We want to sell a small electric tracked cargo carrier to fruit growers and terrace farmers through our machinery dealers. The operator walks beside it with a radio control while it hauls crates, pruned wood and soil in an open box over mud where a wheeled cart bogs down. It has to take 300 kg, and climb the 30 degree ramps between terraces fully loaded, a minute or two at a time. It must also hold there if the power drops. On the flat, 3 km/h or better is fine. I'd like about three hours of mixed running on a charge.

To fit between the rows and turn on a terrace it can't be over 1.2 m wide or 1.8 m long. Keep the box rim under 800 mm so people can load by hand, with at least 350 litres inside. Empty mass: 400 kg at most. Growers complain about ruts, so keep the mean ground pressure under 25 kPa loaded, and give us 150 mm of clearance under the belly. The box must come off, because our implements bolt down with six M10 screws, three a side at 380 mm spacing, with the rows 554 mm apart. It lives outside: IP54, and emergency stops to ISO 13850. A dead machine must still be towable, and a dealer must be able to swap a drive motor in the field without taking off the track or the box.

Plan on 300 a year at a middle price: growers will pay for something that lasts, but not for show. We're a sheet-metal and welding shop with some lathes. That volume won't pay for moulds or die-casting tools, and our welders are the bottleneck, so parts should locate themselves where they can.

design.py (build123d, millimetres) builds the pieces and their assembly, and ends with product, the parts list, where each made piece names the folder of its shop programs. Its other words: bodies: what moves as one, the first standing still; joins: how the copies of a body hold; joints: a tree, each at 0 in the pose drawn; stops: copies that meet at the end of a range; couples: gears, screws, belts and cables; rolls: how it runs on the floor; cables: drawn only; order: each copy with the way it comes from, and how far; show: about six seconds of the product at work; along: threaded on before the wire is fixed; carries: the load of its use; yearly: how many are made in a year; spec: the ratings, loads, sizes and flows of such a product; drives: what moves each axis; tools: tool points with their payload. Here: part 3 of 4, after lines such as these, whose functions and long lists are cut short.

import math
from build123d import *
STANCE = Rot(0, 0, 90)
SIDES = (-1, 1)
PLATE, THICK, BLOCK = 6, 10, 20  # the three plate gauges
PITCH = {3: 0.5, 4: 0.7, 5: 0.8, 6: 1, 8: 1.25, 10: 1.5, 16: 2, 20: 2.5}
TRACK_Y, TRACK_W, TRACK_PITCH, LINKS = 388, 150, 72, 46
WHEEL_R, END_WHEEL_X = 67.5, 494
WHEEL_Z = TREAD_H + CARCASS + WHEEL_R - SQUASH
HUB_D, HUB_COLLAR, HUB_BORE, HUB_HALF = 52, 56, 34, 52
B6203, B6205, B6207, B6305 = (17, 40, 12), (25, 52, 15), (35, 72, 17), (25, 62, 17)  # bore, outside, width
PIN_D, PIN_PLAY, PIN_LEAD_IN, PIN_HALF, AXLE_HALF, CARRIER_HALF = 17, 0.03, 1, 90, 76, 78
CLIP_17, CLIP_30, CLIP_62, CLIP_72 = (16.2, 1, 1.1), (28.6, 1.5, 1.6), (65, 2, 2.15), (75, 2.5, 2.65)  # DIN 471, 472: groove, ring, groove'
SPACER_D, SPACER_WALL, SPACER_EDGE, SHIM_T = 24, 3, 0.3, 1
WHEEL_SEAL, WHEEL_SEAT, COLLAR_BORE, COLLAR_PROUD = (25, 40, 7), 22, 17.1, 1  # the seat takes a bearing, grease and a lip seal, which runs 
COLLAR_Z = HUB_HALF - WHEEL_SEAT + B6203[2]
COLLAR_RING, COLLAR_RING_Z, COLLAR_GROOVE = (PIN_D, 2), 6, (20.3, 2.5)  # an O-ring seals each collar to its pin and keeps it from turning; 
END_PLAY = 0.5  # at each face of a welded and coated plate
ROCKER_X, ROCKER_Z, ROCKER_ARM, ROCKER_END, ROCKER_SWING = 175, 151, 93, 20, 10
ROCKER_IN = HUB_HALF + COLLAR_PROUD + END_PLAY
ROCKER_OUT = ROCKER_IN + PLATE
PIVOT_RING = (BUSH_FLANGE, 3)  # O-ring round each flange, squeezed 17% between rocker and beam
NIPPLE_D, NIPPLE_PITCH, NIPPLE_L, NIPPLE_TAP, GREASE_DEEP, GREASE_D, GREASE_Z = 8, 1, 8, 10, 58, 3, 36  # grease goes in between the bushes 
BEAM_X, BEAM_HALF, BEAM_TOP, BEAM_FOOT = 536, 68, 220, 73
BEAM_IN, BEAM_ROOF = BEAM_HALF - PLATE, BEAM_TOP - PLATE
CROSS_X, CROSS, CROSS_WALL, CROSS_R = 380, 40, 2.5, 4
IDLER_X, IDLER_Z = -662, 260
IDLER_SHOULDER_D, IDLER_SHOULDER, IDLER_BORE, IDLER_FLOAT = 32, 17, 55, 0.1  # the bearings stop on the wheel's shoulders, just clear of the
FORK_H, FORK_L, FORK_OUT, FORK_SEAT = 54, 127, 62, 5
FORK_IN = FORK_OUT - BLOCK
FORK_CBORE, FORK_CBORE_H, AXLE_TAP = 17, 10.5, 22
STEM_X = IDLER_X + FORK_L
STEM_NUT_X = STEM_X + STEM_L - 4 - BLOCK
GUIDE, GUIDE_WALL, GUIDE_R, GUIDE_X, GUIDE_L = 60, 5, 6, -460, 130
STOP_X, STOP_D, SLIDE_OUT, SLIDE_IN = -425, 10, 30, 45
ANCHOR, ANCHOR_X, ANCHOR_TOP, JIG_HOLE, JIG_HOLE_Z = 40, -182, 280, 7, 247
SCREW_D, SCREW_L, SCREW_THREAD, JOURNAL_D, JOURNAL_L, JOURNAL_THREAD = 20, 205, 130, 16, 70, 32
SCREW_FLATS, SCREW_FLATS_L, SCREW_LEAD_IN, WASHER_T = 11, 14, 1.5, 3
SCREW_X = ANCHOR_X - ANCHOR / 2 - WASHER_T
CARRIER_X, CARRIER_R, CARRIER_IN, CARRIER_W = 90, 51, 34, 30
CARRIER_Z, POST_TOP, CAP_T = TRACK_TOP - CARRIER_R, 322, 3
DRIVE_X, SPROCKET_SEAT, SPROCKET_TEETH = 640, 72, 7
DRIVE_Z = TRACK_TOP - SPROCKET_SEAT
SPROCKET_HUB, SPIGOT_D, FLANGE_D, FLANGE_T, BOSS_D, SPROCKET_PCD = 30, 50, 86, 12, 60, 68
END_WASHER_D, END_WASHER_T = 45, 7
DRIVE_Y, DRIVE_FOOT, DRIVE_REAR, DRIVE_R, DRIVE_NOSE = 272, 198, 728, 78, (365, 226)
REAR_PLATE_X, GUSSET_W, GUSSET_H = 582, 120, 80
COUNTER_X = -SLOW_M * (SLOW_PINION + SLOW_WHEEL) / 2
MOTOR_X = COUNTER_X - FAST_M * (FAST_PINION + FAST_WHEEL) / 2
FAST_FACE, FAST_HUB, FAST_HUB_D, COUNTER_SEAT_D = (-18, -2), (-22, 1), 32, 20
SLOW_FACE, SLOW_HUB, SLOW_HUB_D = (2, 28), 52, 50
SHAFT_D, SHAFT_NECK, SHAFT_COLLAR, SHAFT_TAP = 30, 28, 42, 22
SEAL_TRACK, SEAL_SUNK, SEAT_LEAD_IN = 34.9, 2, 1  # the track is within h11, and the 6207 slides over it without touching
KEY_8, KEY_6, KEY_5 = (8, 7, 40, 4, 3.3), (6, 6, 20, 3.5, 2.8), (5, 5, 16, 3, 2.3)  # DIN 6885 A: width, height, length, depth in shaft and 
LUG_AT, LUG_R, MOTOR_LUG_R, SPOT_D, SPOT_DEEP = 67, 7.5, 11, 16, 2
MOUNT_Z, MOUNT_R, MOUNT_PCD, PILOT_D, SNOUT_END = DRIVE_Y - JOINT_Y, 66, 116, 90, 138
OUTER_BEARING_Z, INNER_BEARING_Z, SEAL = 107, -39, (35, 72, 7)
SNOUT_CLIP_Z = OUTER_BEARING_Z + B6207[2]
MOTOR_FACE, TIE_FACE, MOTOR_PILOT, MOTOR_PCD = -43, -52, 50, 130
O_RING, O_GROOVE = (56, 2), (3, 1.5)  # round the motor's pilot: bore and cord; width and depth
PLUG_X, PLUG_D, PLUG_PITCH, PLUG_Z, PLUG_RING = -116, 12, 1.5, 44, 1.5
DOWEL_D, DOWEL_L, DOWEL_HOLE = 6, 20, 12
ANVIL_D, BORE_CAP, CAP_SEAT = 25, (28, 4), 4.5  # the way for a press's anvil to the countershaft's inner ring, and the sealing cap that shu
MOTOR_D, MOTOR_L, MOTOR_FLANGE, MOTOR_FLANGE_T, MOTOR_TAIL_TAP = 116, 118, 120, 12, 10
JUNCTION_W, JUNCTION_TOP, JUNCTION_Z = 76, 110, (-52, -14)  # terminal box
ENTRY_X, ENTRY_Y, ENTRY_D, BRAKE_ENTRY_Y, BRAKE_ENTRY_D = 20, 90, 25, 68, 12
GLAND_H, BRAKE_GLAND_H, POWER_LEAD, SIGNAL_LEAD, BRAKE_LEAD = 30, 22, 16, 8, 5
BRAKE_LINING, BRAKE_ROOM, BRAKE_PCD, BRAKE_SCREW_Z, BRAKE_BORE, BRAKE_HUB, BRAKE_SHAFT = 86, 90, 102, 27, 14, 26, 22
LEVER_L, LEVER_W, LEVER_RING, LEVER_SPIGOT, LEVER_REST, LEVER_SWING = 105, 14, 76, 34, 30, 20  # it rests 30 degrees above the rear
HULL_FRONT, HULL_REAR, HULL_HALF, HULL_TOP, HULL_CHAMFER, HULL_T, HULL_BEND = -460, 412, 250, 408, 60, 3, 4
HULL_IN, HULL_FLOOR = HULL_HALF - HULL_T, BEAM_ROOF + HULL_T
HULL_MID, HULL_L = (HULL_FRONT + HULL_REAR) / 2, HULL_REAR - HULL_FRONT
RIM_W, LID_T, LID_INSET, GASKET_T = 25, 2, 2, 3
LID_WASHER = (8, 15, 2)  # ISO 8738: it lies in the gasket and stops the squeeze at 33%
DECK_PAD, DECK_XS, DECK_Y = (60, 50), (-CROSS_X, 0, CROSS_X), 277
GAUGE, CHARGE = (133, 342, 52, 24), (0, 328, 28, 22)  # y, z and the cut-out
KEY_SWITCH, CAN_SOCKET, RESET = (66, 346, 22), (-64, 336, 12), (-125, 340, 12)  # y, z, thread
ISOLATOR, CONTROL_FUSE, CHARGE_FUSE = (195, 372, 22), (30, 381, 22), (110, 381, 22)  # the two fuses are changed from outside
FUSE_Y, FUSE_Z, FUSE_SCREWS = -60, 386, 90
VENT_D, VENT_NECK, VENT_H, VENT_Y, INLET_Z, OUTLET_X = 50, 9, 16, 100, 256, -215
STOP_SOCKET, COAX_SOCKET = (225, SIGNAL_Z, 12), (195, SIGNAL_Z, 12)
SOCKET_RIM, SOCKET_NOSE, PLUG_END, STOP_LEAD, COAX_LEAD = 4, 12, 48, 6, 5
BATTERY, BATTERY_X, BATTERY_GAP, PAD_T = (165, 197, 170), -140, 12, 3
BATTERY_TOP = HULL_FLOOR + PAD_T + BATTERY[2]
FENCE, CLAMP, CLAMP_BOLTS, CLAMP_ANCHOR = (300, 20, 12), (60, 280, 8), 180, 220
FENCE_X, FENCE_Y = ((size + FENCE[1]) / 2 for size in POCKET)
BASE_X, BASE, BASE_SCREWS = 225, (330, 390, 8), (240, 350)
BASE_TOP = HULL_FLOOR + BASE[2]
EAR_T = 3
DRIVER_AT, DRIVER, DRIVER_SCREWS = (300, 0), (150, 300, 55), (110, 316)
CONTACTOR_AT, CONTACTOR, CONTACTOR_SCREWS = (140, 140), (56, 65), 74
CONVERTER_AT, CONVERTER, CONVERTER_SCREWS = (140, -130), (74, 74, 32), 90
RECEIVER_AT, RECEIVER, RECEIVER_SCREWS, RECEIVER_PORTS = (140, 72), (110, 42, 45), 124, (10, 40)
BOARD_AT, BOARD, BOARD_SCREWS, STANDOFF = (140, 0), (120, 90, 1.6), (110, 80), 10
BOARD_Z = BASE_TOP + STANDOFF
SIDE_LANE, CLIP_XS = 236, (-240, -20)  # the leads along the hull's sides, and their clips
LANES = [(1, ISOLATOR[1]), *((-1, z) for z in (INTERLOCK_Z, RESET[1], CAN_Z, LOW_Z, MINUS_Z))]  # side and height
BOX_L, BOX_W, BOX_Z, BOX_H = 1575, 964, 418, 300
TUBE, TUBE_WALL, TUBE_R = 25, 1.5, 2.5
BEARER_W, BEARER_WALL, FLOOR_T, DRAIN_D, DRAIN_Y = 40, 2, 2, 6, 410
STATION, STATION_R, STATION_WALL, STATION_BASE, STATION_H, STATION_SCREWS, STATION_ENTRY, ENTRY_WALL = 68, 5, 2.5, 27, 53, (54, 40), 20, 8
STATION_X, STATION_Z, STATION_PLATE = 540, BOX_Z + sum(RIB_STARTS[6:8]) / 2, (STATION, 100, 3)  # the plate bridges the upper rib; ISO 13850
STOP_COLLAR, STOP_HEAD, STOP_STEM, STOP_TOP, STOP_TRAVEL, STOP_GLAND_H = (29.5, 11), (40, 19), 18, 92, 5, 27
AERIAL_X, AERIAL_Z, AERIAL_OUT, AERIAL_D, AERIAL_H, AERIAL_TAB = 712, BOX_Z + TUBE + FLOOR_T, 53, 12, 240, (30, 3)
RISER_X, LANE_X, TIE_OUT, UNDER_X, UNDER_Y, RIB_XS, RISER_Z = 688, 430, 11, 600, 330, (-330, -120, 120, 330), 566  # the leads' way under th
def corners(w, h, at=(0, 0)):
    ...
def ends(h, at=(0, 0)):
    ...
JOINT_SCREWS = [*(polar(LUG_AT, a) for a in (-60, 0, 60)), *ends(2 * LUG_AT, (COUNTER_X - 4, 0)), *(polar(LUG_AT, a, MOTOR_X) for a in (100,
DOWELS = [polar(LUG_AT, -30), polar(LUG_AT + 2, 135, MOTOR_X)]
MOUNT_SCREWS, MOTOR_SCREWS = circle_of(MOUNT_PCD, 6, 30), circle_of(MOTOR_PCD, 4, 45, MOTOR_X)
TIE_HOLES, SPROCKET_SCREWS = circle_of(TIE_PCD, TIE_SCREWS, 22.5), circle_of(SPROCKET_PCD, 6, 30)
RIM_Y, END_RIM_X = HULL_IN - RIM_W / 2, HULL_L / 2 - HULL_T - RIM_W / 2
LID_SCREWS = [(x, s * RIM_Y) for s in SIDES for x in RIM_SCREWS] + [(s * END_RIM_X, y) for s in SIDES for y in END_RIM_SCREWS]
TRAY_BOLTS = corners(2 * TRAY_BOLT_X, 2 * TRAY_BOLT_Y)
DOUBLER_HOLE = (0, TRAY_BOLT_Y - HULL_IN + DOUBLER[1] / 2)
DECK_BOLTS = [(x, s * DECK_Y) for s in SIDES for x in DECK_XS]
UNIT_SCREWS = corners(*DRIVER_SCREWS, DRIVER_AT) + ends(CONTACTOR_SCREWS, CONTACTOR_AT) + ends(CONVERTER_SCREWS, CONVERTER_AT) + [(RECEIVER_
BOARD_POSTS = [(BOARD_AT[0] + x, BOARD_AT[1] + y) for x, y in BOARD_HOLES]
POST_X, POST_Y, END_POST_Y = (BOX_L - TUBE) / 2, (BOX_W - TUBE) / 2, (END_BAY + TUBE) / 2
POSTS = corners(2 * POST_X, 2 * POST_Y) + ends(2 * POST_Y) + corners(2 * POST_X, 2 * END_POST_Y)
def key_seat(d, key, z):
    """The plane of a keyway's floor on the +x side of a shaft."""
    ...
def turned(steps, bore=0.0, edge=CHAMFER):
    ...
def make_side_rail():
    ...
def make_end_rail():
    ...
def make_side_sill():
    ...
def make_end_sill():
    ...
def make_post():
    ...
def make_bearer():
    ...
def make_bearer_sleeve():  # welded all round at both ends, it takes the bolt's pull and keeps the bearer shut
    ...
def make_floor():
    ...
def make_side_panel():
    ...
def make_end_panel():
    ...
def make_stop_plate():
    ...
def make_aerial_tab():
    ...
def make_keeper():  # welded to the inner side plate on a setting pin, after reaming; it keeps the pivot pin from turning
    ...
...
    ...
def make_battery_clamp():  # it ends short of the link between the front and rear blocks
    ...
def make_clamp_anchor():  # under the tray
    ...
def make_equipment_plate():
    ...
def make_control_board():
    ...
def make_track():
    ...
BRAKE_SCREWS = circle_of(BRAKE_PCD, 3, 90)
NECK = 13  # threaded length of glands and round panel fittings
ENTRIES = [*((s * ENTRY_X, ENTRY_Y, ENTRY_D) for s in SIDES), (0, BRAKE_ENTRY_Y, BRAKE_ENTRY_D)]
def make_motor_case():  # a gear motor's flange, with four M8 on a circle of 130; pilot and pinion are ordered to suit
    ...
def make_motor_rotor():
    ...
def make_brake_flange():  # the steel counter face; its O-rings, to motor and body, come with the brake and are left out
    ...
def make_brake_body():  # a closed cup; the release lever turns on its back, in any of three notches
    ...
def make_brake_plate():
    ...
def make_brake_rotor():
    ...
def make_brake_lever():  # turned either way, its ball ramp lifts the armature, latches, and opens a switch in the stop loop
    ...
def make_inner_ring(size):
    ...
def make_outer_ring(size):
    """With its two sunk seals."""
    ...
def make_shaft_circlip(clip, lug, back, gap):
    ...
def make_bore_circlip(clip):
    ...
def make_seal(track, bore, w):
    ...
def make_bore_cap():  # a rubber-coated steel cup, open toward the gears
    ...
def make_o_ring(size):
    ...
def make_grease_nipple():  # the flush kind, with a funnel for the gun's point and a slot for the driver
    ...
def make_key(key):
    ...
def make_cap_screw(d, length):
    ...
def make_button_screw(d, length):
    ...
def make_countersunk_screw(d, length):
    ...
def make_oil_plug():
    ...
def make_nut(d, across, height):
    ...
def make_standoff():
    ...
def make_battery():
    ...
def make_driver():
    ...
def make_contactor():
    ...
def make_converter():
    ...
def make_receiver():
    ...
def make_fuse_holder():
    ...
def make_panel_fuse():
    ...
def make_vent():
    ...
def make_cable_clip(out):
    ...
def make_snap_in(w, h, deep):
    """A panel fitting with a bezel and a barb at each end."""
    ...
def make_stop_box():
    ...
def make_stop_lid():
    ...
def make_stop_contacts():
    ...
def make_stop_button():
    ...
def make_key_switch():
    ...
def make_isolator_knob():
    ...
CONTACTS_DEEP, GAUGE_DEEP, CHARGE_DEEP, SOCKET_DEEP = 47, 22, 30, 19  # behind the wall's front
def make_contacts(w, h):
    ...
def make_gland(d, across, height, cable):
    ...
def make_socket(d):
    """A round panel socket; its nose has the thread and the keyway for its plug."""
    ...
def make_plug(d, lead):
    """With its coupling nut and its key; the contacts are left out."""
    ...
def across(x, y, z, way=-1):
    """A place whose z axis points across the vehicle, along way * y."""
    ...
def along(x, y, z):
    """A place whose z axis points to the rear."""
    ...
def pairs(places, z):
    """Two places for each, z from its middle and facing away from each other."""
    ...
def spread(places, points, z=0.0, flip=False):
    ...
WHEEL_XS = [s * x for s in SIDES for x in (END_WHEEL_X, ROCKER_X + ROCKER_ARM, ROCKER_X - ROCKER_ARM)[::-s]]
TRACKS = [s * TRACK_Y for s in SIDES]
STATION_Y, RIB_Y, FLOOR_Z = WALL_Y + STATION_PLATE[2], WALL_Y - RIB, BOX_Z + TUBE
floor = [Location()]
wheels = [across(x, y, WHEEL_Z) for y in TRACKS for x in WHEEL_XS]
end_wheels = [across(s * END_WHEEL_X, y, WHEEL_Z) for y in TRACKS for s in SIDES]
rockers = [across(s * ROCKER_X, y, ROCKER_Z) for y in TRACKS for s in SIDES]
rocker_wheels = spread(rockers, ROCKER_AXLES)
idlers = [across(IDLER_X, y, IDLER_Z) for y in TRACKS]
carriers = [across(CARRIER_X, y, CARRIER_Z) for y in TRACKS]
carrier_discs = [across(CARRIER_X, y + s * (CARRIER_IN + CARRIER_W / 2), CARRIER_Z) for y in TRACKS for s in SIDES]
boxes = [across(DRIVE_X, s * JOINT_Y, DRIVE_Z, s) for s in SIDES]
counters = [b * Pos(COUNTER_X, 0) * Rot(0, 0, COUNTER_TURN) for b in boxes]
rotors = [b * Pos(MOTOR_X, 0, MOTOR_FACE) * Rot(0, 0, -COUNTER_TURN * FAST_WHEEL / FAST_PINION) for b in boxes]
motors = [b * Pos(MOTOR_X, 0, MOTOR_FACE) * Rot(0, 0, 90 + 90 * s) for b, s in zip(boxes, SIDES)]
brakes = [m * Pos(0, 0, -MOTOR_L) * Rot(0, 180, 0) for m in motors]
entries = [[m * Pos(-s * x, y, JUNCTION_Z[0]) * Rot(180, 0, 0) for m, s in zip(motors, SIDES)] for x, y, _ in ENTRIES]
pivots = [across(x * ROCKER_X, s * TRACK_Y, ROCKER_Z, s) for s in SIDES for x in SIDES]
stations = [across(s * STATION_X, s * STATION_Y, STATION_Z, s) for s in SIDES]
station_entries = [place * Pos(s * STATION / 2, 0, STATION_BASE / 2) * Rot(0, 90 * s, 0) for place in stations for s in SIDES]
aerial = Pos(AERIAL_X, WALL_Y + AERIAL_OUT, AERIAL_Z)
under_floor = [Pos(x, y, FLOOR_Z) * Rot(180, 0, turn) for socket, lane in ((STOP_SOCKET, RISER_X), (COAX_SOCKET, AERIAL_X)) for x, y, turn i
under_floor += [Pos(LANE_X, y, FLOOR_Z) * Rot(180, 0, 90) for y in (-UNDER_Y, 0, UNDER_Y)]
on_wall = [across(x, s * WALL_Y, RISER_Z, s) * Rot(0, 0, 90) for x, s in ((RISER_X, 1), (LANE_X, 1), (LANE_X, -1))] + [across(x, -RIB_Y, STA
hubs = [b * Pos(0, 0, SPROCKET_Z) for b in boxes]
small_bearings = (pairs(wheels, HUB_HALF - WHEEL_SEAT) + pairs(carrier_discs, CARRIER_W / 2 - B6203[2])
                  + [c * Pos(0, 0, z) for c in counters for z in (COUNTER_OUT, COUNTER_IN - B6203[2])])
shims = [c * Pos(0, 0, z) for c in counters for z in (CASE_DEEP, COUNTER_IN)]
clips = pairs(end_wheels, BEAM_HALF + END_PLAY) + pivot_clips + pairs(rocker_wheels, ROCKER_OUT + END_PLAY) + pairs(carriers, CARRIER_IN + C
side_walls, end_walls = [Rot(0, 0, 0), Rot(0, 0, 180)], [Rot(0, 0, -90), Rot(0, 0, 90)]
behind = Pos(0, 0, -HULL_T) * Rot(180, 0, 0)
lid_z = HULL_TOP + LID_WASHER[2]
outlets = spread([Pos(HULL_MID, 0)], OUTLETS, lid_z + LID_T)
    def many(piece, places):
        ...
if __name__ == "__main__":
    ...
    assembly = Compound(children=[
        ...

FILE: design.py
        STANCE * across(0, -DRIVE_Y, 0) * make_left_drive_plate(),  # Left drive plate-1
        STANCE * across(0, DRIVE_Y + THICK, 0) * make_right_drive_plate(),  # Right drive plate-1
        *many(make_drive_stay(), [Pos((BEAM_X + CROSS_X + CROSS / 2) / 2, s * (TRACK_Y - BEAM_HALF + DRIVE_Y + THICK) / 2, DRIVE_FOOT) for s in SIDES]),  # Drive stay
        STANCE * Pos((DRIVE_REAR + REAR_PLATE_X) / 2, 0, DRIVE_FOOT) * make_rear_plate(),  # Rear plate-1
        *many(make_gusset(), [Pos(DRIVE_REAR - PLATE / 2, 0, 0) * Rot(0, 0, turn) * along(-PLATE / 2, -DRIVE_Y, DRIVE_FOOT + PLATE) for turn in (0, 180)]),  # Gusset
        *many(make_guide_foot(), [Pos(GUIDE_FOOT_MID, y, BEAM_TOP) for y in TRACKS]),  # Guide foot
        *many(make_guide(), [Pos(GUIDE_X, y, IDLER_Z) for y in TRACKS]),  # Guide
        *many(make_foot(), [Pos(x, y, BEAM_TOP) for x in (ANCHOR_X, CARRIER_X) for y in TRACKS]),  # Foot
        *many(make_anchor(), [Pos(ANCHOR_X, y, POST_Z) for y in TRACKS]),  # Anchor
        *many(make_roller_post(), [Pos(CARRIER_X, y, POST_Z) for y in TRACKS]),  # Roller post
        *many(make_post_cap(), [Pos(CARRIER_X, y, POST_TOP) for y in TRACKS]),  # Post cap
        *many(make_keeper(), spread(pivots, [(0, 0)], -BEAM_HALF, True)),  # Keeper

        *many(make_wheel_hub(), wheels),  # Wheel hub
        *many(make_wheel_disc(), pairs(wheels, 0)),  # Wheel disc
        *many(make_inner_ring(B6203), small_bearings),  # Small bearing inner
        *many(make_outer_ring(B6203), small_bearings),  # Small bearing outer
        *many(make_distance_tube(), [w * Pos(0, 0, WHEEL_SEAT - HUB_HALF) for w in wheels]),  # Distance tube
        *many(make_seal(*WHEEL_SEAL), spread(pairs(wheels, HUB_HALF), [(0, 0)], flip=True)),  # Wheel seal
        *many(make_wheel_spacer(), pairs(end_wheels, COLLAR_Z)),  # Wheel spacer
        *many(make_wheel_collar(), pairs(rocker_wheels, COLLAR_Z)),  # Wheel collar
        *many(make_o_ring(COLLAR_RING), pairs(wheels, COLLAR_Z + COLLAR_RING_Z)),  # Collar seal
        *many(make_beam_pin(), end_wheels),  # Beam pin
        *many(make_pivot_pin(), pivots),  # Pivot pin
        *many(make_grease_nipple(), spread(pivots, [(0, 0)], PIN_HALF)),  # Grease nipple
        *many(make_rocker_plate(), [r * Pos(0, 0, z) for r in rockers for z in (ROCKER_IN, -ROCKER_OUT)]),  # Rocker plate
        *many(make_rocker_tube(), rockers),  # Rocker tube
        *many(make_rocker_bush(), pairs(rockers, ROCKER_OUT)),  # Rocker bush
        *many(make_o_ring(PIVOT_RING), pairs(rockers, (ROCKER_OUT + BEAM_IN) / 2)),  # Pivot seal
        *many(make_rocker_axle(), rocker_wheels),  # Rocker axle
        *many(make_shaft_circlip(CLIP_17, 3.8, 2.3, 3.3), clips),  # Pin circlip
        *many(make_carrier_axle(), carriers),  # Carrier axle
        *many(make_carrier_disc(), carrier_discs),  # Carrier disc
        *many(make_carrier_spacer(), pairs(carriers, CROSS / 2 + END_PLAY)),  # Carrier spacer
        *many(make_carrier_ring(), [c * Pos(0, 0, B6203[2] - CARRIER_W / 2) for c in carrier_discs]),  # Carrier ring

        *many(make_idler(), idlers),  # Idler
        *many(make_idler_axle(), idlers),  # Idler axle
        *many(make_inner_ring(B6305), pairs(idlers, IDLER_SHOULDER)),  # Idler bearing inner
        *many(make_outer_ring(B6305), pairs(idlers, IDLER_SHOULDER)),  # Idler bearing outer
        *many(make_bore_circlip(CLIP_62), pairs(idlers, IDLER_CLIP_Z)),  # Idler circlip
        *many(make_idler_spacer(), pairs(idlers, IDLER_CLIP_Z)),  # Idler spacer
        *many(turned([(18, 0, SHIM_T)], 12, 0), pairs(idlers, IDLER_AXLE_HALF)),  # Axle shim
        *many(make_fork_arm(), pairs(idlers, FORK_IN)),  # Fork arm
        *many(make_cap_screw(10, 25), pairs(idlers, FORK_OUT - FORK_CBORE_H)),  # Axle screw
        *many(make_fork_bridge(), [along(STEM_X - BLOCK, y, IDLER_Z) for y in TRACKS]),  # Fork bridge
        *many(make_stem(), [Pos(STEM_X, y, IDLER_Z) for y in TRACKS]),  # Stem
        *many(make_stem_nut(), [along(STEM_NUT_X, y, IDLER_Z) for y in TRACKS]),  # Stem nut
        *many(make_tension_screw(), [along(SCREW_X, y, IDLER_Z) for y in TRACKS]),  # Tension screw
        *many(turned([(30, 0, WASHER_T)], 17, 0), [along(SCREW_X, y, IDLER_Z) for y in TRACKS]),  # Thrust washer
        *many(make_nut(JOURNAL_D, 24, 8), [along(ANCHOR_X + ANCHOR / 2, y, IDLER_Z) for y in TRACKS]),  # Locknut
        *many(make_cap_screw(STOP_D, 30), spread(floor, ends(2 * TRACK_Y, (STOP_X, 0)), BEAM_ROOF, True)),  # Stop screw

        *many(make_gear_case(), boxes),  # Gear case
        *many(make_gear_cover(), boxes),  # Gear cover
        *many(turned([(DOWEL_D, 0, DOWEL_L)], edge=0.6), spread(boxes, DOWELS, -DOWEL_L / 2)),  # Dowel
        *many(make_cap_screw(6, 40), spread(boxes, JOINT_SCREWS, COVER_BACK + SPOT_DEEP, True)),  # Cover screw
        *many(make_countersunk_screw(8, 25), spread(boxes, MOUNT_SCREWS, MOUNT_Z + THICK)),  # Mounting screw
        *many(turned([(16, 0, PLUG_RING)], PLUG_D + 0.2, 0), spread(boxes, [(PLUG_X, 0)], PLUG_Z)),  # Plug ring
        *many(make_oil_plug(), spread(boxes, [(PLUG_X, 0)], PLUG_Z + PLUG_RING)),  # Oil plug
        *many(make_o_ring(O_RING), spread(boxes, [(MOTOR_X, 0)], MOTOR_FACE + O_GROOVE[1] - O_RING[1] / 2)),  # Motor seal
        *many(make_seal(SEAL_TRACK, *SEAL[1:]), spread(boxes, [(0, 0)], SNOUT_END - SEAL_SUNK, True)),  # Shaft seal
        *many(make_bore_cap(), spread(boxes, [(COUNTER_X, 0)], MOUNT_Z - CAP_SEAT)),  # Bore cap
        *many(make_bore_circlip(CLIP_72), spread(boxes, [(0, 0)], SNOUT_CLIP_Z)),  # Snout circlip
        *many(make_output_shaft(), boxes),  # Output shaft
        *many(make_output_gear(), boxes),  # Output gear
        *many(make_shaft_circlip(CLIP_30, 5, 3.5, 4.2), spread(boxes, [(0, 0)], SLOW_FACE[0], True)),  # Gear circlip
        *many(make_key(KEY_8), [b * key_seat(SHAFT_D, KEY_8, z).location for b in boxes for z in KEY_ZS]),  # Shaft key
        *many(make_inner_ring(B6207), spread(boxes, [(0, 0)], OUTER_BEARING_Z)),  # Snout bearing inner
        *many(make_outer_ring(B6207), spread(boxes, [(0, 0)], OUTER_BEARING_Z)),  # Snout bearing outer
        *many(make_inner_ring(B6205), spread(boxes, [(0, 0)], INNER_BEARING_Z)),  # Cover bearing inner
        *many(make_outer_ring(B6205), spread(boxes, [(0, 0)], INNER_BEARING_Z)),  # Cover bearing outer
        *many(make_countershaft(), counters),  # Countershaft
        *many(make_counter_gear(), counters),  # Counter gear
        *many(turned([(SPACER_D, 0, SHIM_T)], PIN_D + 0.05, 0), shims),  # Shim
        *many(make_key(KEY_6), [c * key_seat(COUNTER_SEAT_D, KEY_6, COUNTER_KEY_Z).location for c in counters]),  # Counter key
        *many(make_motor_case(), motors),  # Motor case
        *many(make_motor_rotor(), rotors),  # Motor rotor
        *many(make_cap_screw(8, 25), spread(boxes, MOTOR_SCREWS, MOTOR_FACE - MOTOR_FLANGE_T, True)),  # Motor screw
        *many(make_brake_flange(), brakes),  # Brake flange
        *many(make_brake_body(), brakes),  # Brake body
        *many(make_brake_plate(), brakes),  # Brake plate
        *many(make_brake_rotor(), spread(rotors, [(0, 0)], -MOTOR_L, True)),  # Brake rotor
        *many(make_brake_lever(), [b * Rot(0, 0, 90 - s * (90 - LEVER_REST)) for b, s in zip(brakes, SIDES)]),  # Brake lever
        *many(make_cap_screw(5, 35), spread(brakes, BRAKE_SCREWS, BRAKE_SCREW_Z)),  # Brake screw
        *many(make_gland(ENTRY_D, 30, GLAND_H, SIGNAL_LEAD), entries[0]),  # Signal gland

        *many(make_gland(ENTRY_D, 30, GLAND_H, POWER_LEAD), entries[1]),  # Power gland
        *many(make_gland(BRAKE_ENTRY_D, 15, BRAKE_GLAND_H, BRAKE_LEAD), entries[2]),  # Brake gland
        STANCE * across(DRIVE_X, 0, DRIVE_Z) * make_tie_tube(),  # Tie tube-1
        *many(make_tie_flange(), spread(boxes, [(0, 0)], TIE_FACE - SHIM_T, True)),  # Tie flange
        *many(make_tie_shim(), spread(boxes, [(0, 0)], TIE_FACE, True)),  # Tie shim
        *many(make_cap_screw(5, 16), spread(boxes, TIE_HOLES, TIE_FACE - SHIM_T - PLATE, True)),  # Tie screw
        *many(make_sprocket_hub(), hubs),  # Sprocket hub
        *many(make_sprocket(), spread(hubs, [(0, 0)], -BLOCK / 2)),  # Sprocket
        *many(make_cap_screw(8, 30), spread(hubs, SPROCKET_SCREWS, -BLOCK / 2, True)),  # Sprocket screw
        *many(make_end_washer(), spread(hubs, [(0, 0)], SPROCKET_HUB - END_WASHER_T)),  # End washer
        *many(make_countersunk_screw(10, 25), spread(hubs, [(0, 0)], SPROCKET_HUB)),  # End screw
        *many(make_track(), [across(0, y, 0) for y in TRACKS]),  # Track

        STANCE * make_tray(),  # Tray-1
        *many(make_tray_side(), [across(0, y, 0) for y in (-HULL_IN, HULL_HALF)]),  # Tray side
        *many(make_side_rim(), [Pos(HULL_MID, s * RIM_Y, HULL_TOP - PLATE) for s in SIDES]),  # Side rim
        *many(make_end_rim(), [Pos(HULL_MID + s * END_RIM_X, 0, HULL_TOP - PLATE) * Rot(0, 0, 90) for s in SIDES]),  # End rim
        *many(make_deck_pad(), [Pos(x, s * (HULL_HALF + DECK_PAD[1] / 2), BOX_Z - BLOCK) * Rot(0, 0, 90 - 90 * s) for s in SIDES for x in DECK_XS]),  # Deck pad
        *many(make_battery_fence(), [Pos(BATTERY_X, 0, HULL_FLOOR) * Rot(0, 0, turn) * Pos(0, s * out) for turn, out in ((0, FENCE_Y), (-90, FENCE_X)) for s in SIDES]),  # Battery fence
        *many(make_tray_doubler(), [Pos(x, y, HULL_FLOOR) * Rot(0, 0, 180 * (y < 0)) * Pos(0, -DOUBLER_HOLE[1]) for x, y in TRAY_BOLTS]),  # Tray doubler
        *many(make_cap_screw(10, 20), spread(floor, TRAY_BOLTS, HULL_FLOOR + PLATE)),  # Tray bolt
        *many(make_cable_clip(HULL_IN - SIDE_LANE), [across(x, s * HULL_IN, z, -s) for s, z in LANES for x in CLIP_XS]),  # Cable clip
        STANCE * Pos(BATTERY_X, 0, HULL_FLOOR) * make_battery_pad(),  # Battery pad-1
        STANCE * Pos(BATTERY_X, 0, HULL_FLOOR + PAD_T) * make_battery_nest(),  # Battery nest-1
        *many(make_battery(), [Pos(BATTERY_X, 0, HULL_FLOOR + PAD_T) * Rot(0, 0, turn) * Pos(-(BATTERY[0] + BATTERY_GAP) / 2, s * (BATTERY[1] + BATTERY_GAP) / 2) for turn in (0, 180) for s in SIDES]),  # Battery
        STANCE * Pos(BATTERY_X, 0, BATTERY_TOP) * make_battery_clamp(),  # Battery clamp-1
        STANCE * Pos(BATTERY_X, 0, BEAM_ROOF - FENCE[2]) * Rot(0, 0, 90) * make_clamp_anchor(),  # Clamp anchor-1
        *many(make_cap_screw(8, 200), spread(floor, ends(CLAMP_BOLTS, (BATTERY_X, 0)), BATTERY_TOP + CLAMP[2])),  # Clamp bolt
        STANCE * Pos(BASE_X, 0, HULL_FLOOR) * make_equipment_plate(),  # Equipment plate-1
        *many(make_button_screw(6, 10), spread(floor, corners(*BASE_SCREWS, (BASE_X, 0)), BEAM_ROOF, True)),  # Plate screw
        STANCE * Pos(*DRIVER_AT, BASE_TOP) * make_driver(),  # Motor driver-1
        STANCE * Pos(*CONTACTOR_AT, BASE_TOP) * make_contactor(),  # Contactor-1
        STANCE * Pos(*CONVERTER_AT, BASE_TOP) * make_converter(),  # Converter-1
        STANCE * Pos(*RECEIVER_AT, BASE_TOP) * make_receiver(),  # Receiver-1
        *many(make_button_screw(5, 10), spread(floor, UNIT_SCREWS, BASE_TOP + EAR_T) + [on_front(*h) for h in FUSE_HOLES]),  # Unit screw
        *many(make_standoff(), spread(floor, BOARD_POSTS, BASE_TOP)),  # Standoff
        STANCE * Pos(*BOARD_AT, BOARD_Z) * make_control_board(),  # Control board-1
        *many(make_cap_screw(3, 6), spread(floor, BOARD_POSTS, BOARD_Z + BOARD[2])),  # Board screw
        STANCE * on_front(FUSE_Y, FUSE_Z) * Pos(0, 0, -HULL_T) * make_fuse_holder(),  # Fuse holder-1
        STANCE * on_front(*CONTROL_FUSE) * make_panel_fuse(),  # Control fuse-1
        STANCE * on_front(*CHARGE_FUSE) * make_panel_fuse(),  # Charge fuse-1
        STANCE * on_front(*GAUGE) * make_snap_in(*GAUGE[2:], GAUGE_DEEP),  # Battery gauge-1
        STANCE * on_front(*CHARGE) * make_snap_in(*CHARGE[2:], CHARGE_DEEP),  # Charge socket-1
        STANCE * on_front(*KEY_SWITCH) * make_key_switch(),  # Key switch-1
        STANCE * on_front(*KEY_SWITCH) * make_contacts(30, 30),  # Key contacts-1
        STANCE * on_front(*ISOLATOR) * make_isolator_knob(),  # Isolator knob-1
        STANCE * on_front(*ISOLATOR) * make_contacts(46, 46),  # Isolator contacts-1
        *many(make_nut(22, 27, 6), [on_front(*unit) * behind for unit in (KEY_SWITCH, ISOLATOR, CONTROL_FUSE, CHARGE_FUSE)]),  # Switch nut
        STANCE * on_front(*RESET) * turned([(12, -SOCKET_DEEP, 0), (15, 0, 2), (9, 2, 4)]),  # Reset button-1
        STANCE * on_front(*CAN_SOCKET) * turned([(12, -SOCKET_DEEP, 0), (15, 0, 2), (12, 2, 8)]),  # CAN socket-1
        *many(make_socket(32), [on_rear(*g) for g in POWER_SOCKETS]),  # Power socket
        *many(make_plug(32, POWER_LEAD), [on_rear(*g) for g in POWER_SOCKETS]),  # Power plug
        *many(make_nut(32, 41, 6), [on_rear(*g) * behind for g in POWER_SOCKETS]),  # Power nut
        *many(make_socket(12), [on_rear(*g) for g in SIGNAL_SOCKETS]),  # Signal socket
        *many(make_plug(12, SIGNAL_LEAD), [on_rear(*g) for g in SIGNAL_SOCKETS]),  # Signal plug
        STANCE * on_rear(*STOP_SOCKET) * make_socket(12),  # Stop socket-1
        STANCE * on_rear(*STOP_SOCKET) * make_plug(12, STOP_LEAD),  # Stop plug-1
        STANCE * on_rear(*COAX_SOCKET) * make_socket(12),  # Coax socket-1
        STANCE * on_rear(*COAX_SOCKET) * make_plug(12, COAX_LEAD),  # Coax plug-1
        *many(make_nut(12, 15, 3), [on_front(*unit) * behind for unit in (RESET, CAN_SOCKET)] + [on_rear(*g) * behind for g in (*SIGNAL_SOCKETS, STOP_SOCKET, COAX_SOCKET)]),  # Socket nut
        *many(make_vent(), [on_rear(*v) for v in INLETS] + outlets),  # Vent
        *many(make_nut(VENT_D, 58, 5), [on_rear(*v) * behind for v in INLETS] + spread(outlets, [(0, 0)], -LID_T, True)),  # Vent nut
        STANCE * Pos(HULL_MID, 0, HULL_TOP) * make_gasket(),  # Gasket-1
        *many(turned([(LID_WASHER[1], 0, LID_WASHER[2])], LID_WASHER[0], 0), spread([Pos(HULL_MID, 0)], LID_SCREWS, HULL_TOP)),  # Lid washer
        STANCE * Pos(HULL_MID, 0, lid_z) * make_lid(),  # Lid-1
        *many(make_button_screw(6, 10), spread([Pos(HULL_MID, 0)], LID_SCREWS, lid_z + LID_T)),  # Lid screw

        *many(make_side_sill(), [w * Pos(0, TUBE - POST_Y, BOX_Z + TUBE / 2) for w in side_walls]),  # Side sill
        *many(make_end_sill(), [w * Pos(0, TUBE - POST_X, BOX_Z + TUBE / 2) for w in end_walls]),  # End sill
        *many(make_bearer(), [Pos(x, 0, BOX_Z + TUBE / 2) for x in DECK_XS]),  # Bearer
        *many(make_bearer_sleeve(), spread(floor, DECK_BOLTS, BOX_Z)),  # Bearer sleeve
        STANCE * Pos(0, 0, FLOOR_Z) * make_floor(),  # Floor-1
        *many(make_post(), spread(floor, POSTS, BOX_Z)),  # Post
        *many(make_side_panel(), [w * Pos(s * POST_X / 2, -BOX_W / 2, BOX_Z) for w in side_walls for s in SIDES]),  # Side panel
        *many(make_end_panel(), [w * Pos(k * 2 * END_POST_Y, -BOX_L / 2, BOX_Z) for w in end_walls for k in (-1, 0, 1)]),  # End panel
        *many(make_side_rail(), [w * Pos(0, -POST_Y, BOX_Z + BOX_H - TUBE / 2) for w in side_walls]),  # Side rail
        *many(make_end_rail(), [w * Pos(0, -POST_X, BOX_Z + BOX_H - TUBE / 2) for w in end_walls]),  # End rail
        *many(make_button_screw(10, 45), spread(floor, DECK_BOLTS, FLOOR_Z + FLOOR_T)),  # Deck bolt
        *many(make_cable_clip(TIE_OUT), under_floor + on_wall),  # Tie mount
        *many(make_stop_plate(), spread(stations, [(0, 0)], -STATION_PLATE[2])),  # Stop plate
        *many(make_stop_box(), stations),  # Stop box
        *many(make_button_screw(4, 8), spread(stations, corners(*STATION_SCREWS), STATION_WALL)),  # Station screw
        *many(make_stop_lid(), stations),  # Stop lid
        *many(make_stop_contacts(), stations),  # Stop contacts
        *many(make_stop_button(), stations),  # Stop button
        STANCE * station_entries[0] * turned([(STATION_ENTRY, -ENTRY_WALL, 0), (STATION_ENTRY + 4, 0, 4)]),  # Blanking plug-1
        *many(make_gland(STATION_ENTRY, 24, STOP_GLAND_H, STOP_LEAD), station_entries[1:]),  # Stop gland
        STANCE * aerial * make_aerial_tab(),  # Aerial tab-1
        STANCE * aerial * Pos(0, 0, AERIAL_TAB[1]) * turned([(AERIAL_D, -NECK, 0), (18, 0, 40), (8, 40, AERIAL_H)]),  # Aerial-1
        STANCE * aerial * Rot(180, 0, 0) * make_nut(AERIAL_D, 15, 3),  # Aerial nut-1
    ])


# ---------------------------------------------------------------- the product

WHITE, GREEN, OLIVE, HULL, BLACK = "#f2f2f2 paint", "#0aa313 paint", "#34362a paint", "#33342f paint", "#262628 paint"
S235, DC01, C45, GEAR_STEEL, A356 = "mild steel S235", "steel DC01", "steel C45", "case-hardening steel 16MnCr5", "aluminium A356"
ZINC, DARK_ZINC, GROUND = "zinc steel", "blackened steel", "bright steel"
HANDS = ("left", "right")


def stood(x, y, z):
    """A point or direction of the chassis, as STANCE turns it."""
    return [-y, x, z]


FRONT, REAR, LEFT, RIGHT, BELOW, ABOVE = stood(-1, 0, 0), stood(1, 0, 0), stood(0, -1, 0), stood(0, 1, 0), stood(0, 0, -1), stood(0, 0, 1)


def n(piece, *numbers):
    return [f"{piece}-{k}" for k in numbers]


def nth(piece, group, size):
    """The copies of the group with this index, where each group has so many."""
    return n(piece, *range(group * size + 1, (group + 1) * size + 1))


def thread(male, d, start, end, pitch=None):
    return {"male": male, "d": d, "pitch": pitch or PITCH[d], "from": list(start), "to": list(end)}


def on_axis(male, d, low, high, pitch=None):
    return [thread(male, d, (0, 0, low), (0, 0, high), pitch)]


def bought(name, finish, grams, material="steel", **more):
    return {"bought": name, "finish": finish, "material": material, "grams": grams, **more}


MADE = {
    (S235, WHITE): ["Side plate", "Beam top", "Bulkhead", "Cross tube", "Tray lug", "Tow lug", "Left drive plate", "Right drive plate", "Drive stay", "Rear plate", "Gusset", "Keeper", "Post", "Side rail", "End rail"],
    (S235, OLIVE): ["Front plate", "End plate", "Guide foot", "Guide", "Foot", "Anchor", "Roller post", "Post cap"],
    (S235, BLACK): ["Wheel hub", "Rocker plate", "Rocker tube", "Fork arm", "Fork bridge", "Stem", "Stem nut", "Side sill", "End sill", "Bearer", "Bearer sleeve", "Floor"],
    (S235, HULL): ["Tray", "Tray side", "Side rim", "End rim", "Deck pad", "Battery fence", "Clamp anchor", "Tray doubler", "Lid"],
    (S235, ZINC): ["Distance tube", "Wheel spacer", "Wheel collar", "Carrier spacer", "Carrier ring", "Idler spacer", "Battery clamp", "Tie tube", "Tie flange"],
    (S235, GREEN): ["Stop plate", "Aerial tab"],
    (DC01, GREEN): ["Side panel", "End panel"],
    (DC01, BLACK): ["Wheel disc"],
    (DC01, ZINC): ["Tie shim"],
    (C45, DARK_ZINC): ["Beam pin", "Pivot pin", "Rocker axle", "Carrier axle", "Idler axle", "Tension screw"],
    (C45, BLACK): ["Sprocket", "Sprocket hub", "End washer"],
    (GEAR_STEEL, GROUND): ["Output gear", "Counter gear", "Countershaft"],
    ("alloy steel 42CrMo4", GROUND): ["Output shaft"],
    (A356, "#3a3b3e paint"): ["Gear case", "Gear cover"],
    ("ductile iron", BLACK): ["Idler"],
    ("phosphor bronze", "bronze"): ["Rocker bush"],
    ("PA6", "#cfc3ad plastic"): ["Carrier disc"],
    ("aluminium 5052-H32", "aluminium"): ["Equipment plate"],
    ("rubber EPDM", "black rubber"): ["Battery pad"],
    ("foam", "black rubber"): ["Gasket", "Battery nest"],  # closed-cell EPDM
    ("FR4", "green"): ["Control board"],
}
pieces = {name: {"folder": name.lower().replace(" ", "_"), "material": material, "finish": finish} for (material, finish), names in MADE.items() for name in names}
pieces["Stem nut"]["threads"] = on_axis(False, SCREW_D, 0, BLOCK)
pieces["Tension screw"]["threads"] = on_axis(True, SCREW_D, -SCREW_L, SCREW_THREAD - SCREW_L) + on_axis(True, JOURNAL_D, JOURNAL_L - JOURNAL_THREAD, JOURNAL_L - SCREW_FLATS_L)
pieces["Pivot pin"]["threads"] = on_axis(False, NIPPLE_D, PIN_HALF - NIPPLE_TAP, PIN_HALF, NIPPLE_PITCH)
# Every screw but the tension screws goes in with medium-strength thread locker, which also seals those that pass through the hull
pieces.update({name: {"bought": size} for name, size in {
    "Axle screw": "ISO4762 M10x25", "Stop screw": "ISO4762 M10x30", "Cover screw": "ISO4762 M6x40", "Mounting screw": "ISO10642 M8x25", "Motor screw": "ISO4762 M8x25",
    "Brake screw": "ISO4762 M5x35", "Station screw": "ISO7380 M4x8", "Tie screw": "ISO4762 M5x16", "Sprocket screw": "ISO4762 M8x30", "End screw": "ISO10642 M10x25",
    "Tray bolt": "ISO4762 M10x20", "Clamp bolt": "ISO4762 M8x200", "Plate screw": "ISO7380 M6x10", "Unit screw": "ISO7380 M5x10", "Board screw": "ISO4762 M3x6",
    "Lid screw": "ISO7380 M6x10", "Motor seal": "ORING 56x2", "Deck bolt": "ISO7380 M10x45", "Dowel": "ISO2338 6x20", "Thrust washer": "ISO7089 M16", "Locknut": "ISO4035 M16",
    "Pivot seal": "ORING 30x3", "Collar seal": "ORING 17x2", "Cover bearing inner": "BEARING 6205", "Cover bearing outer": "BEARING 6205"}.items()})
for name in ("Axle screw", "End screw", "Sprocket screw", "Cover screw", "Tie screw", "Locknut"):
    pieces[name]["finish"] = DARK_ZINC
MOTOR = "brushless motor 48 V 1.8 kW 2400 rpm, 7.2 N m, IP65, Hall sensors, pinion shaft m1.25 z17"
BRAKE = "enclosed spring-applied brake 12 N m, 24 V 25 W, IP65, bore 14, 116 x 35, with steel flange, latching hand release and its NC switch"  # 240 N m at the sprocket
STOP, KEY, MASTER = "emergency stop station 68 x 68, 40 mm head, 2 NC, 24 V 3 A, IP65", "key switch with removable key, M22 barrel, 1 NO, 48 V 10 A", "battery isolator switch 48 V 200 A"
WHIP, VENT = "flexible whip aerial 433 MHz, 240 high, with M12 foot", "screw-in filter vent M50 with its locknut, splash-proof, 7 cm2 free"
SMALL_BEARING, SNOUT_BEARING = "ball bearing 6203-2RS C3, 17 x 40 x 12", "ball bearing 6207-2RS C3, 35 x 72 x 17"  # the larger clearance, for pressed rings
pieces.update({
    "Track": bought("rubber track 150 x 72 x 46, endless belt with steel cords and forged links", "#232325 rubber", 18000, "rubber NR"),
    "Small bearing inner": bought(SMALL_BEARING, DARK_ZINC, 20), "Small bearing outer": bought(SMALL_BEARING, DARK_ZINC, 45),
    "Idler bearing inner": bought("ball bearing 6305-2RS, 25 x 62 x 17", DARK_ZINC, 70), "Idler bearing outer": bought("ball bearing 6305-2RS, 25 x 62 x 17", DARK_ZINC, 160),
    "Snout bearing inner": bought(SNOUT_BEARING, GROUND, 95), "Snout bearing outer": bought(SNOUT_BEARING, GROUND, 195),
    "Shim": bought("shim ring 17 x 24 x 1, steel, DIN 988", "steel", 1.8),
    "Axle shim": bought("shim ring 12 x 18 x 1, steel, DIN 988", "steel", 1.1),
    "Lid washer": bought("plain ring 8 x 15 x 2, steel, ISO 8738", ZINC, 2),
    "Plug ring": bought("copper washer 12 x 16 x 1.5, annealed", "copper", 1.1, "copper"),
    "Pin circlip": bought("shaft circlip DIN 471 17 x 1, groove 16.2 x 1.1", ZINC, 0.8, "spring steel", flexible=True),
    "Gear circlip": bought("shaft circlip DIN 471 30 x 1.5, groove 28.6 x 1.6", DARK_ZINC, 3.2, "spring steel", flexible=True),
    "Idler circlip": bought("bore circlip DIN 472 62 x 2, groove 65 x 2.15", ZINC, 12, "spring steel", flexible=True),
    "Snout circlip": bought("bore circlip DIN 472 72 x 2.5, groove 75 x 2.65", DARK_ZINC, 18, "spring steel", flexible=True),
    "Shaft key": bought("parallel key DIN6885 A 8 x 7 x 40, steel C45", GROUND, 17, C45), "Counter key": bought("parallel key DIN6885 A 6 x 6 x 20, steel C45", GROUND, 5, C45),
    "Shaft seal": bought("double-lip rotary shaft seal 35 x 72 x 7, nbr", "black rubber", 36, "rubber"),
    "Bore cap": bought("sealing end cap VK 28 x 4, nbr on a steel cup", "black rubber", 4, "rubber"),
    "Wheel seal": bought("rotary shaft seal 25 x 40 x 7, type AS, nbr", "black rubber", 11.8, "rubber"),
    "Grease nipple": bought("flush grease nipple M8x1, steel, DIN 3405", DARK_ZINC, 2.5, threads=on_axis(True, NIPPLE_D, -NIPPLE_L, 0, NIPPLE_PITCH)),
    "Oil plug": bought("screw plug DIN908 M12x1.5, steel, hexagon socket 6", DARK_ZINC, 13, threads=on_axis(True, PLUG_D, -12, 0, PLUG_PITCH)),
    "Motor case": bought(MOTOR, "aluminium", 5300, "aluminium", threads=[*(thread(False, 5, (x, y, -MOTOR_L), (x, y, MOTOR_TAIL_TAP - MOTOR_L)) for x, y in BRAKE_SCREWS),
                         *(thread(False, d, (x, y, JUNCTION_Z[0]), (x, y, JUNCTION_Z[0] + NECK + 2), 1.5) for x, y, d in ENTRIES)]),
    "Motor rotor": bought(MOTOR, GROUND, 2300),
    "Brake flange": bought(BRAKE, "nitrided grey steel", 390), "Brake body": bought(BRAKE, ZINC, 1350), "Brake plate": bought(BRAKE, "nitrided grey steel", 180),
    "Brake rotor": bought(BRAKE, "black linings", 130), "Brake lever": bought(BRAKE, ZINC, 210),
    "Battery": bought("sealed lead-acid battery 12 V 45 Ah, 197 x 165 x 170, with terminal boots", "#55585c plastic", 13500, "ABS"),
    "Motor driver": bought("dual brushless motor driver 48 V, 2 x 80 A peak, Hall inputs, CAN", "aluminium", 2600, "aluminium"),
    "Contactor": bought("DC contactor 48 V 200 A, coil 24 V 4 W, with precharge resistor", "black plastic", 430, "PA6"),
    "Converter": bought("DC converter 48 V to 24 V 5 A, potted, with input fuse", "aluminium", 300, "aluminium"),
    "Receiver": bought("industrial radio control receiver 433 MHz, 24 V 3 W, CAN, with two monitored stop relays 4 A", "black plastic", 250, "ABS"),
    "Standoff": bought("brass board pillar M3, 10 high, with stud", "brass", 2.3, "brass", threads=on_axis(True, 3, -6, 0) + on_axis(False, 3, STANDOFF - 6, STANDOFF)),
    "Fuse holder": bought("fuse holder with bolt-down fuse 150 A 58 V", "black plastic", 110, "PA6", threads=[thread(False, 5, (s * FUSE_SCREWS / 2, 0, 0), (s * FUSE_SCREWS / 2, 0, -10)) for s in SIDES]),
    **{name: bought(f"sealed panel fuse holder M22 with screw cap and 10 x 38 fuse {amps} A 58 V", "black plastic", 30, "PA6", threads=on_axis(True, 22, -NECK, 0, 1.5)) for name, amps in (("Control fuse", 5), ("Charge fuse", 15))},
    "Vent": bought(VENT, "black plastic", 30, "PA6", threads=on_axis(True, VENT_D, -VENT_NECK, 0, 1.5)), "Vent nut": bought(VENT, "black plastic", 5, "PA6", threads=on_axis(False, VENT_D, 0, 5, 1.5)),
    "Cable clip": bought("self-adhesive harness clip with strap, 20 x 14", "black plastic", 1, "PA6"),
    "Tie mount": bought("weld-on harness mount with strap, steel, 20 x 14", BLACK, 6),
    "Battery gauge": bought("sealed snap-in battery gauge 48 V, 52 x 24", "black plastic", 25, "ABS"),
    "Charge socket": bought("capped, touch-proof snap-in charging socket 48 V 10 A, 28 x 22, with an NC contact that its plug opens", "black plastic", 20, "PA6"),
    "Stop box": bought(STOP, "grey plastic", 71, "ABS", threads=[thread(False, STATION_ENTRY, *[(s * x, 0, STATION_BASE / 2) for x in (STATION / 2, STATION / 2 - ENTRY_WALL)], 1.5) for s in SIDES]),
    "Stop lid": bought(STOP, "yellow plastic", 40, "ABS"), "Stop contacts": bought(STOP, "black plastic", 28, "PA6"), "Stop button": bought(STOP, "red plastic", 14, "PA6"),
    "Blanking plug": bought("sealed nylon blanking plug M20 x 1.5", "black plastic", 4, "PA6", threads=on_axis(True, STATION_ENTRY, -ENTRY_WALL, 0, 1.5)),
    "Key switch": bought(KEY, "black plastic", 40, "PA6", threads=on_axis(True, 22, -NECK, 0, 1.5)), "Key contacts": bought(KEY, "grey plastic", 18, "PA6"),
    "Isolator knob": bought(MASTER, "red plastic", 35, "PA6", threads=on_axis(True, 22, -NECK, 0, 1.5)), "Isolator contacts": bought(MASTER, "black plastic", 150, "PA6"),
    "Switch nut": bought("panel nut M22 x 1.5", "grey plastic", 3, "PA6", threads=on_axis(False, 22, 0, 6, 1.5)),
    "Reset button": bought("panel push button 12 mm, momentary, 1 NO, 24 V 2 A", "black plastic", 6, "PA6", threads=on_axis(True, 12, -NECK, 0, 1)),
    "CAN socket": bought("capped panel socket M12, 4 poles, for CAN, 30 V 4 A", "black plastic", 8, "zinc", threads=on_axis(True, 12, -NECK, 0, 1)),
    "Socket nut": bought("panel nut M12 x 1", "nickel", 2, "brass", threads=on_axis(False, 12, 0, 3, 1)),
    "Power nut": bought("panel nut M32 x 1.5", "nickel", 25, "brass", threads=on_axis(False, 32, 0, 6, 1.5)),
    "Aerial": bought(WHIP, "black plastic", 40, "ABS", threads=on_axis(True, AERIAL_D, -NECK, 0, 1)), "Aerial nut": bought(WHIP, "nickel", 2, "brass", threads=on_axis(False, AERIAL_D, 0, 3, 1)),
})
for kind, d, lead, grams in (("Power", ENTRY_D, POWER_LEAD, 19), ("Signal", ENTRY_D, SIGNAL_LEAD, 19), ("Brake", BRAKE_ENTRY_D, BRAKE_LEAD, 4), ("Stop", STATION_ENTRY, STOP_LEAD, 13)):
    pieces[f"{kind} gland"] = bought(f"sealed nylon cable gland M{d} for a cable of {lead}", "black plastic", grams, "PA6", threads=on_axis(True, d, -NECK, 0, 1.5))
for kind, d, pitch, poles, grams in (("Power", 32, 1.5, "3 poles of 80 A and 4 of 5 A", 70), ("Signal", 12, 1, "8 poles, 30 V 2 A", 12), ("Stop", 12, 1, "4 poles, 60 V 4 A", 12), ("Coax", 12, 1, "coaxial, 50 ohm", 12)):
    nose = (SOCKET_RIM, SOCKET_RIM + SOCKET_NOSE, pitch)
    pieces[f"{kind} socket"] = bought(f"sealed keyed panel socket M{d}, {poles}", "black plastic", grams, "PA6", threads=on_axis(True, d, -NECK, 0, pitch) + on_axis(True, d, *nose))
    pieces[f"{kind} plug"] = bought(f"sealed keyed cable plug M{d}, {poles}", "black plastic", grams, "PA6", threads=on_axis(False, d, *nose))

bodies, joints, joins, stops, couples, order = {"frame": []}, [], [], [], [], []


def join(kind, one, others):
    joins.extend([one, other, kind] for other in others)


def joint(name, on, at, copies, kind="hinge", axis=RIGHT, **more):
    bodies[name] = copies
    joints.append({"name": name, "type": kind, "on": on, "moves": name, "at": stood(*at), "axis": axis, **more})


def put(copies, way=None, travel=None, **more):
    return {"put": copies, **({"from": way, "travel": travel} if way else {}), **more}


def side(s):
    return stood(0, s, 0)


def both_sides(pair, travel):
    """Two steps for a pair, the first of which lies to the left."""
    return [put([copy], side(s), travel) for copy, s in zip(pair, SIDES)]


def bearing(kind, k):
    return n(f"{kind} bearing inner", k) + n(f"{kind} bearing outer", k)


def group(name, steps):
    order.append({"group": name, "steps": steps})
    return ["@" + name]


# Frame: MIG fillet welds, in one jig
order += [put(["Cross tube-1"]), put(["Cross tube-2"], ABOVE, 60), put(nth("Tray lug", 0, 4), ABOVE, 40), put(nth("Tow lug", 0, 2), FRONT, 40)]
join("weld", "Cross tube-1", nth("Tow lug", 0, 2))
for k in range(2):
    join("weld", f"Cross tube-{k + 1}", nth("Tray lug", k, 2) + nth("Side plate", 0, 4) + ["Left drive plate-1", "Right drive plate-1"] * k)
for i, s in enumerate(SIDES):
    plates, webs, roof = nth("Side plate", i, 2), nth("Bulkhead", i, 2), nth("Beam top", i, 1) + nth("Front plate", i, 1) + nth("End plate", i, 1)
    foot, guide, feet, anchor, post, cap = f"Guide foot-{i + 1}", f"Guide-{i + 1}", n("Foot", i + 1, i + 3), f"Anchor-{i + 1}", f"Roller post-{i + 1}", f"Post cap-{i + 1}"
    drive_plate = f"{HANDS[i].title()} drive plate-1"
    for plate in plates:
        join("weld", plate, webs + roof)
    join("weld", plates[1 - i], nth("Keeper", i, 2))
    join("weld", roof[0], webs + feet + [foot])
    join("weld", foot, [roof[1], guide])
    join("weld", anchor, feet[:1])
    join("weld", post, [feet[1], cap])
    join("weld", f"Drive stay-{i + 1}", [plates[1 - i], drive_plate, "Cross tube-2"])
    join("weld", drive_plate, ["Rear plate-1", f"Gusset-{i + 1}"])
    join("weld", "Rear plate-1", [f"Gusset-{i + 1}"])
    beam = group(f"{HANDS[i]} beam", [put(plates[:1]), put(webs, RIGHT, 30), put(plates[1:], RIGHT, 30), *(put([p], ABOVE, 30) for p in roof), put([foot, *feet], ABOVE, 30), put([guide, anchor, post], ABOVE, 30), put([cap], ABOVE, 30)])
    order += [put(beam, side(s), 160), put([drive_plate], ABOVE, 60), put(nth("Drive stay", i, 1), ABOVE, 60), put(nth("Keeper", i, 2), side(-s), 20)]
order += [put(["Rear plate-1"], BELOW, 30), put(nth("Gusset", 0, 2), REAR, 30)]

rolling = {}
for i, s in enumerate(SIDES):
    hand, y, track, sprocket = HANDS[i], TRACKS[i], f"Track-{i + 1}", f"Sprocket-{i + 1}"
    belted = []

    arms, bridge, stem, nut, screw_name = nth("Fork arm", i, 2), f"Fork bridge-{i + 1}", f"Stem-{i + 1}", f"Stem nut-{i + 1}", f"Tension screw-{i + 1}"
    idler, axle, rings = f"Idler-{i + 1}", f"Idler axle-{i + 1}", nth("Idler circlip", i, 2)
    turns = 360 / PITCH[SCREW_D]
    joint(f"{hand} tension screw", "frame", (SCREW_X, y, IDLER_Z), [screw_name, f"Locknut-{i + 1}"], axis=REAR, range=[-SLIDE_IN * turns, SLIDE_OUT * turns], holds_by=[f"Locknut-{i + 1}", f"Anchor-{i + 1}"])
    joint(f"{hand} fork", "frame", (STEM_X, y, IDLER_Z), [*arms, bridge, stem, nut, axle, *nth("Idler spacer", i, 2), *nth("Idler bearing inner", i, 2), *nth("Axle shim", i, 2), *nth("Axle screw", i, 2)], "slide", REAR, range=[-SLIDE_OUT, SLIDE_IN])
    joint(f"{hand} idler", f"{hand} fork", (IDLER_X, y, IDLER_Z), [idler, *rings, *nth("Idler bearing outer", i, 2)])
    couples.append({"follows": f"{hand} fork", "drive": f"{hand} tension screw", "ratio": -1 / turns, "between": [nut, screw_name]})
    stops += [{"joint": f"{hand} fork", "at": at, "between": [stem, f"Stop screw-{i + 1}"]} for at in (-SLIDE_OUT, SLIDE_IN)]
    belted.append((f"{hand} idler", idler))
    join("weld", bridge, [*arms, stem])
    join("weld", stem, [nut])
    join("press", idler, nth("Idler bearing outer", i, 2))
    fork = group(f"{hand} fork", [put([stem]), put([nut], REAR, 40), put([bridge], FRONT, 30), *both_sides(arms, 30)])
    wheel = group(f"{hand} idler", [put([idler]), put(bearing("Idler", 2 * i + 1), LEFT, 40), put([axle], RIGHT, 100), put(bearing("Idler", 2 * i + 2), RIGHT, 40), *both_sides(rings, 20), *both_sides(nth("Idler spacer", i, 2), 20)])
    order += [put(nth("Thrust washer", i, 1), ABOVE, 50), put([screw_name], FRONT, 420), put(nth("Locknut", i, 1), REAR, 40), put(fork, FRONT, 230), put(nth("Stop screw", i, 1), BELOW, 40), put(wheel, FRONT, 130), put(nth("Axle shim", i, 2), FRONT, 60), *both_sides(nth("Axle screw", i, 2), 40)]

    order += [put(nth("Carrier axle", i, 1), side(s), 120), *both_sides(nth("Carrier spacer", i, 2), 65)]
    for k, way in enumerate(SIDES):
        d = 2 * i + k
        disc, first = f"Carrier disc-{d + 1}", 25 + 2 * d
        joint(f"{hand} carrier {k + 1}", "frame", (CARRIER_X, y, CARRIER_Z), [disc, *n("Small bearing outer", first, first + 1)])
        rolling[f"{hand} carrier {k + 1}"] = CARRIER_R
        join("press", disc, n("Small bearing outer", first, first + 1))
        roller = group(f"{hand} carrier {k + 1}", [put([disc]), put(bearing("Small", first), LEFT, 20), put(nth("Carrier ring", d, 1), RIGHT, 30), put(bearing("Small", first + 1), RIGHT, 20)])
        order.append(put(roller, side(way), 50))
    order += both_sides(nth("Pin circlip", 16 + i, 2), 20)

    spools = []
    for k, x in enumerate(WHEEL_XS):
        w = 6 * i + k
        hub, discs = f"Wheel hub-{w + 1}", nth("Wheel disc", w, 2)
        join("weld", hub, discs)
        collars = nth("Wheel spacer", 2 * i + k // 5, 2) if abs(x) == END_WHEEL_X else nth("Wheel collar", 4 * i + k - 1, 2)
        join("press", hub, nth("Small bearing outer", w, 2) + nth("Wheel seal", w, 2))
        spools.append(group(f"{hand} wheel {k + 1}", [put([hub]), *both_sides(discs, 40), put(bearing("Small", 2 * w + 1), LEFT, 30), put(nth("Distance tube", w, 1), RIGHT, 100), put(bearing("Small", 2 * w + 2), RIGHT, 30),
                                                      *both_sides(nth("Wheel seal", w, 2), 15), *both_sides(collars, 20), *both_sides(nth("Collar seal", w, 2), 20)]))
        if abs(x) == END_WHEEL_X:
            belted.append((f"{hand} wheel {k + 1}", discs[0]))
        else:
            rolling[f"{hand} wheel {k + 1}"] = WHEEL_R
    carried_by = ["frame"] * 6
    for k, way in enumerate(SIDES):
        r, name, own = 2 * i + k, f"{hand} rocker {k + 1}", (1 + 2 * k, 2 + 2 * k)
        plates, tube, bushes, axles = nth("Rocker plate", r, 2), f"Rocker tube-{r + 1}", nth("Rocker bush", r, 2), nth("Rocker axle", r, 2)
        collars, rings, clips = nth("Wheel collar", r, 4), nth("Pivot seal", r, 2), nth("Pin circlip", 4 + r, 4)
        inside = [c for j in own for c in nth("Small bearing inner", 6 * i + j, 2) + nth("Distance tube", 6 * i + j, 1) + nth("Collar seal", 6 * i + j, 2)]
        joint(name, "frame", (way * ROCKER_X, y, ROCKER_Z), [*plates, tube, *bushes, *rings, *axles, *collars, *clips, *inside], range=[-ROCKER_SWING, ROCKER_SWING], holds_by="load")  # the ground sets it
        stops += [{"joint": name, "at": at, "between": [plates[0], f"Beam top-{i + 1}"]} for at in (-ROCKER_SWING, ROCKER_SWING)]
        carried_by[own[0]] = carried_by[own[1]] = name
        join("weld", tube, plates)
        join("press", tube, bushes)
        bogie = group(name, [put([tube]), *both_sides(plates, 20), *both_sides(bushes, 30), *both_sides(rings, 10), *(put(spools[j], BELOW, 120) for j in own), put(axles, side(s), 150), put(clips[::2], LEFT, 25), put(clips[1::2], RIGHT, 25)])
        order += [put(bogie, BELOW, 160), put(spools[5 * k], BELOW, 120), put(nth("Beam pin", r, 1) + nth("Pivot pin", r, 1), side(s), 170), put(nth("Grease nipple", r, 1), side(s), 15),
                  put(n("Pin circlip", 2 * r + 1, 2 * r + 9), LEFT, 30), put(n("Pin circlip", 2 * r + 2, 2 * r + 10), RIGHT, 30)]
    for k, x in enumerate(WHEEL_XS):
        w = 6 * i + k
        joint(f"{hand} wheel {k + 1}", carried_by[k], (x, y, WHEEL_Z), [f"Wheel hub-{w + 1}", *nth("Wheel disc", w, 2), *nth("Small bearing outer", w, 2), *nth("Wheel seal", w, 2)])
    couples += [{"follows": name, "drive": f"{hand} sprocket", "between": [copy, sprocket], "belt": track} for name, copy in belted]

# Drives. Each gearbox is closed with flange sealant and filled with semi-fluid gear grease to its plug
# With its two plugs and four screws out, a motor draws 43 inward, goes 17 forward and drops out behind the hull, brake and all; box, gearbox and track stay on.
motors_in = []
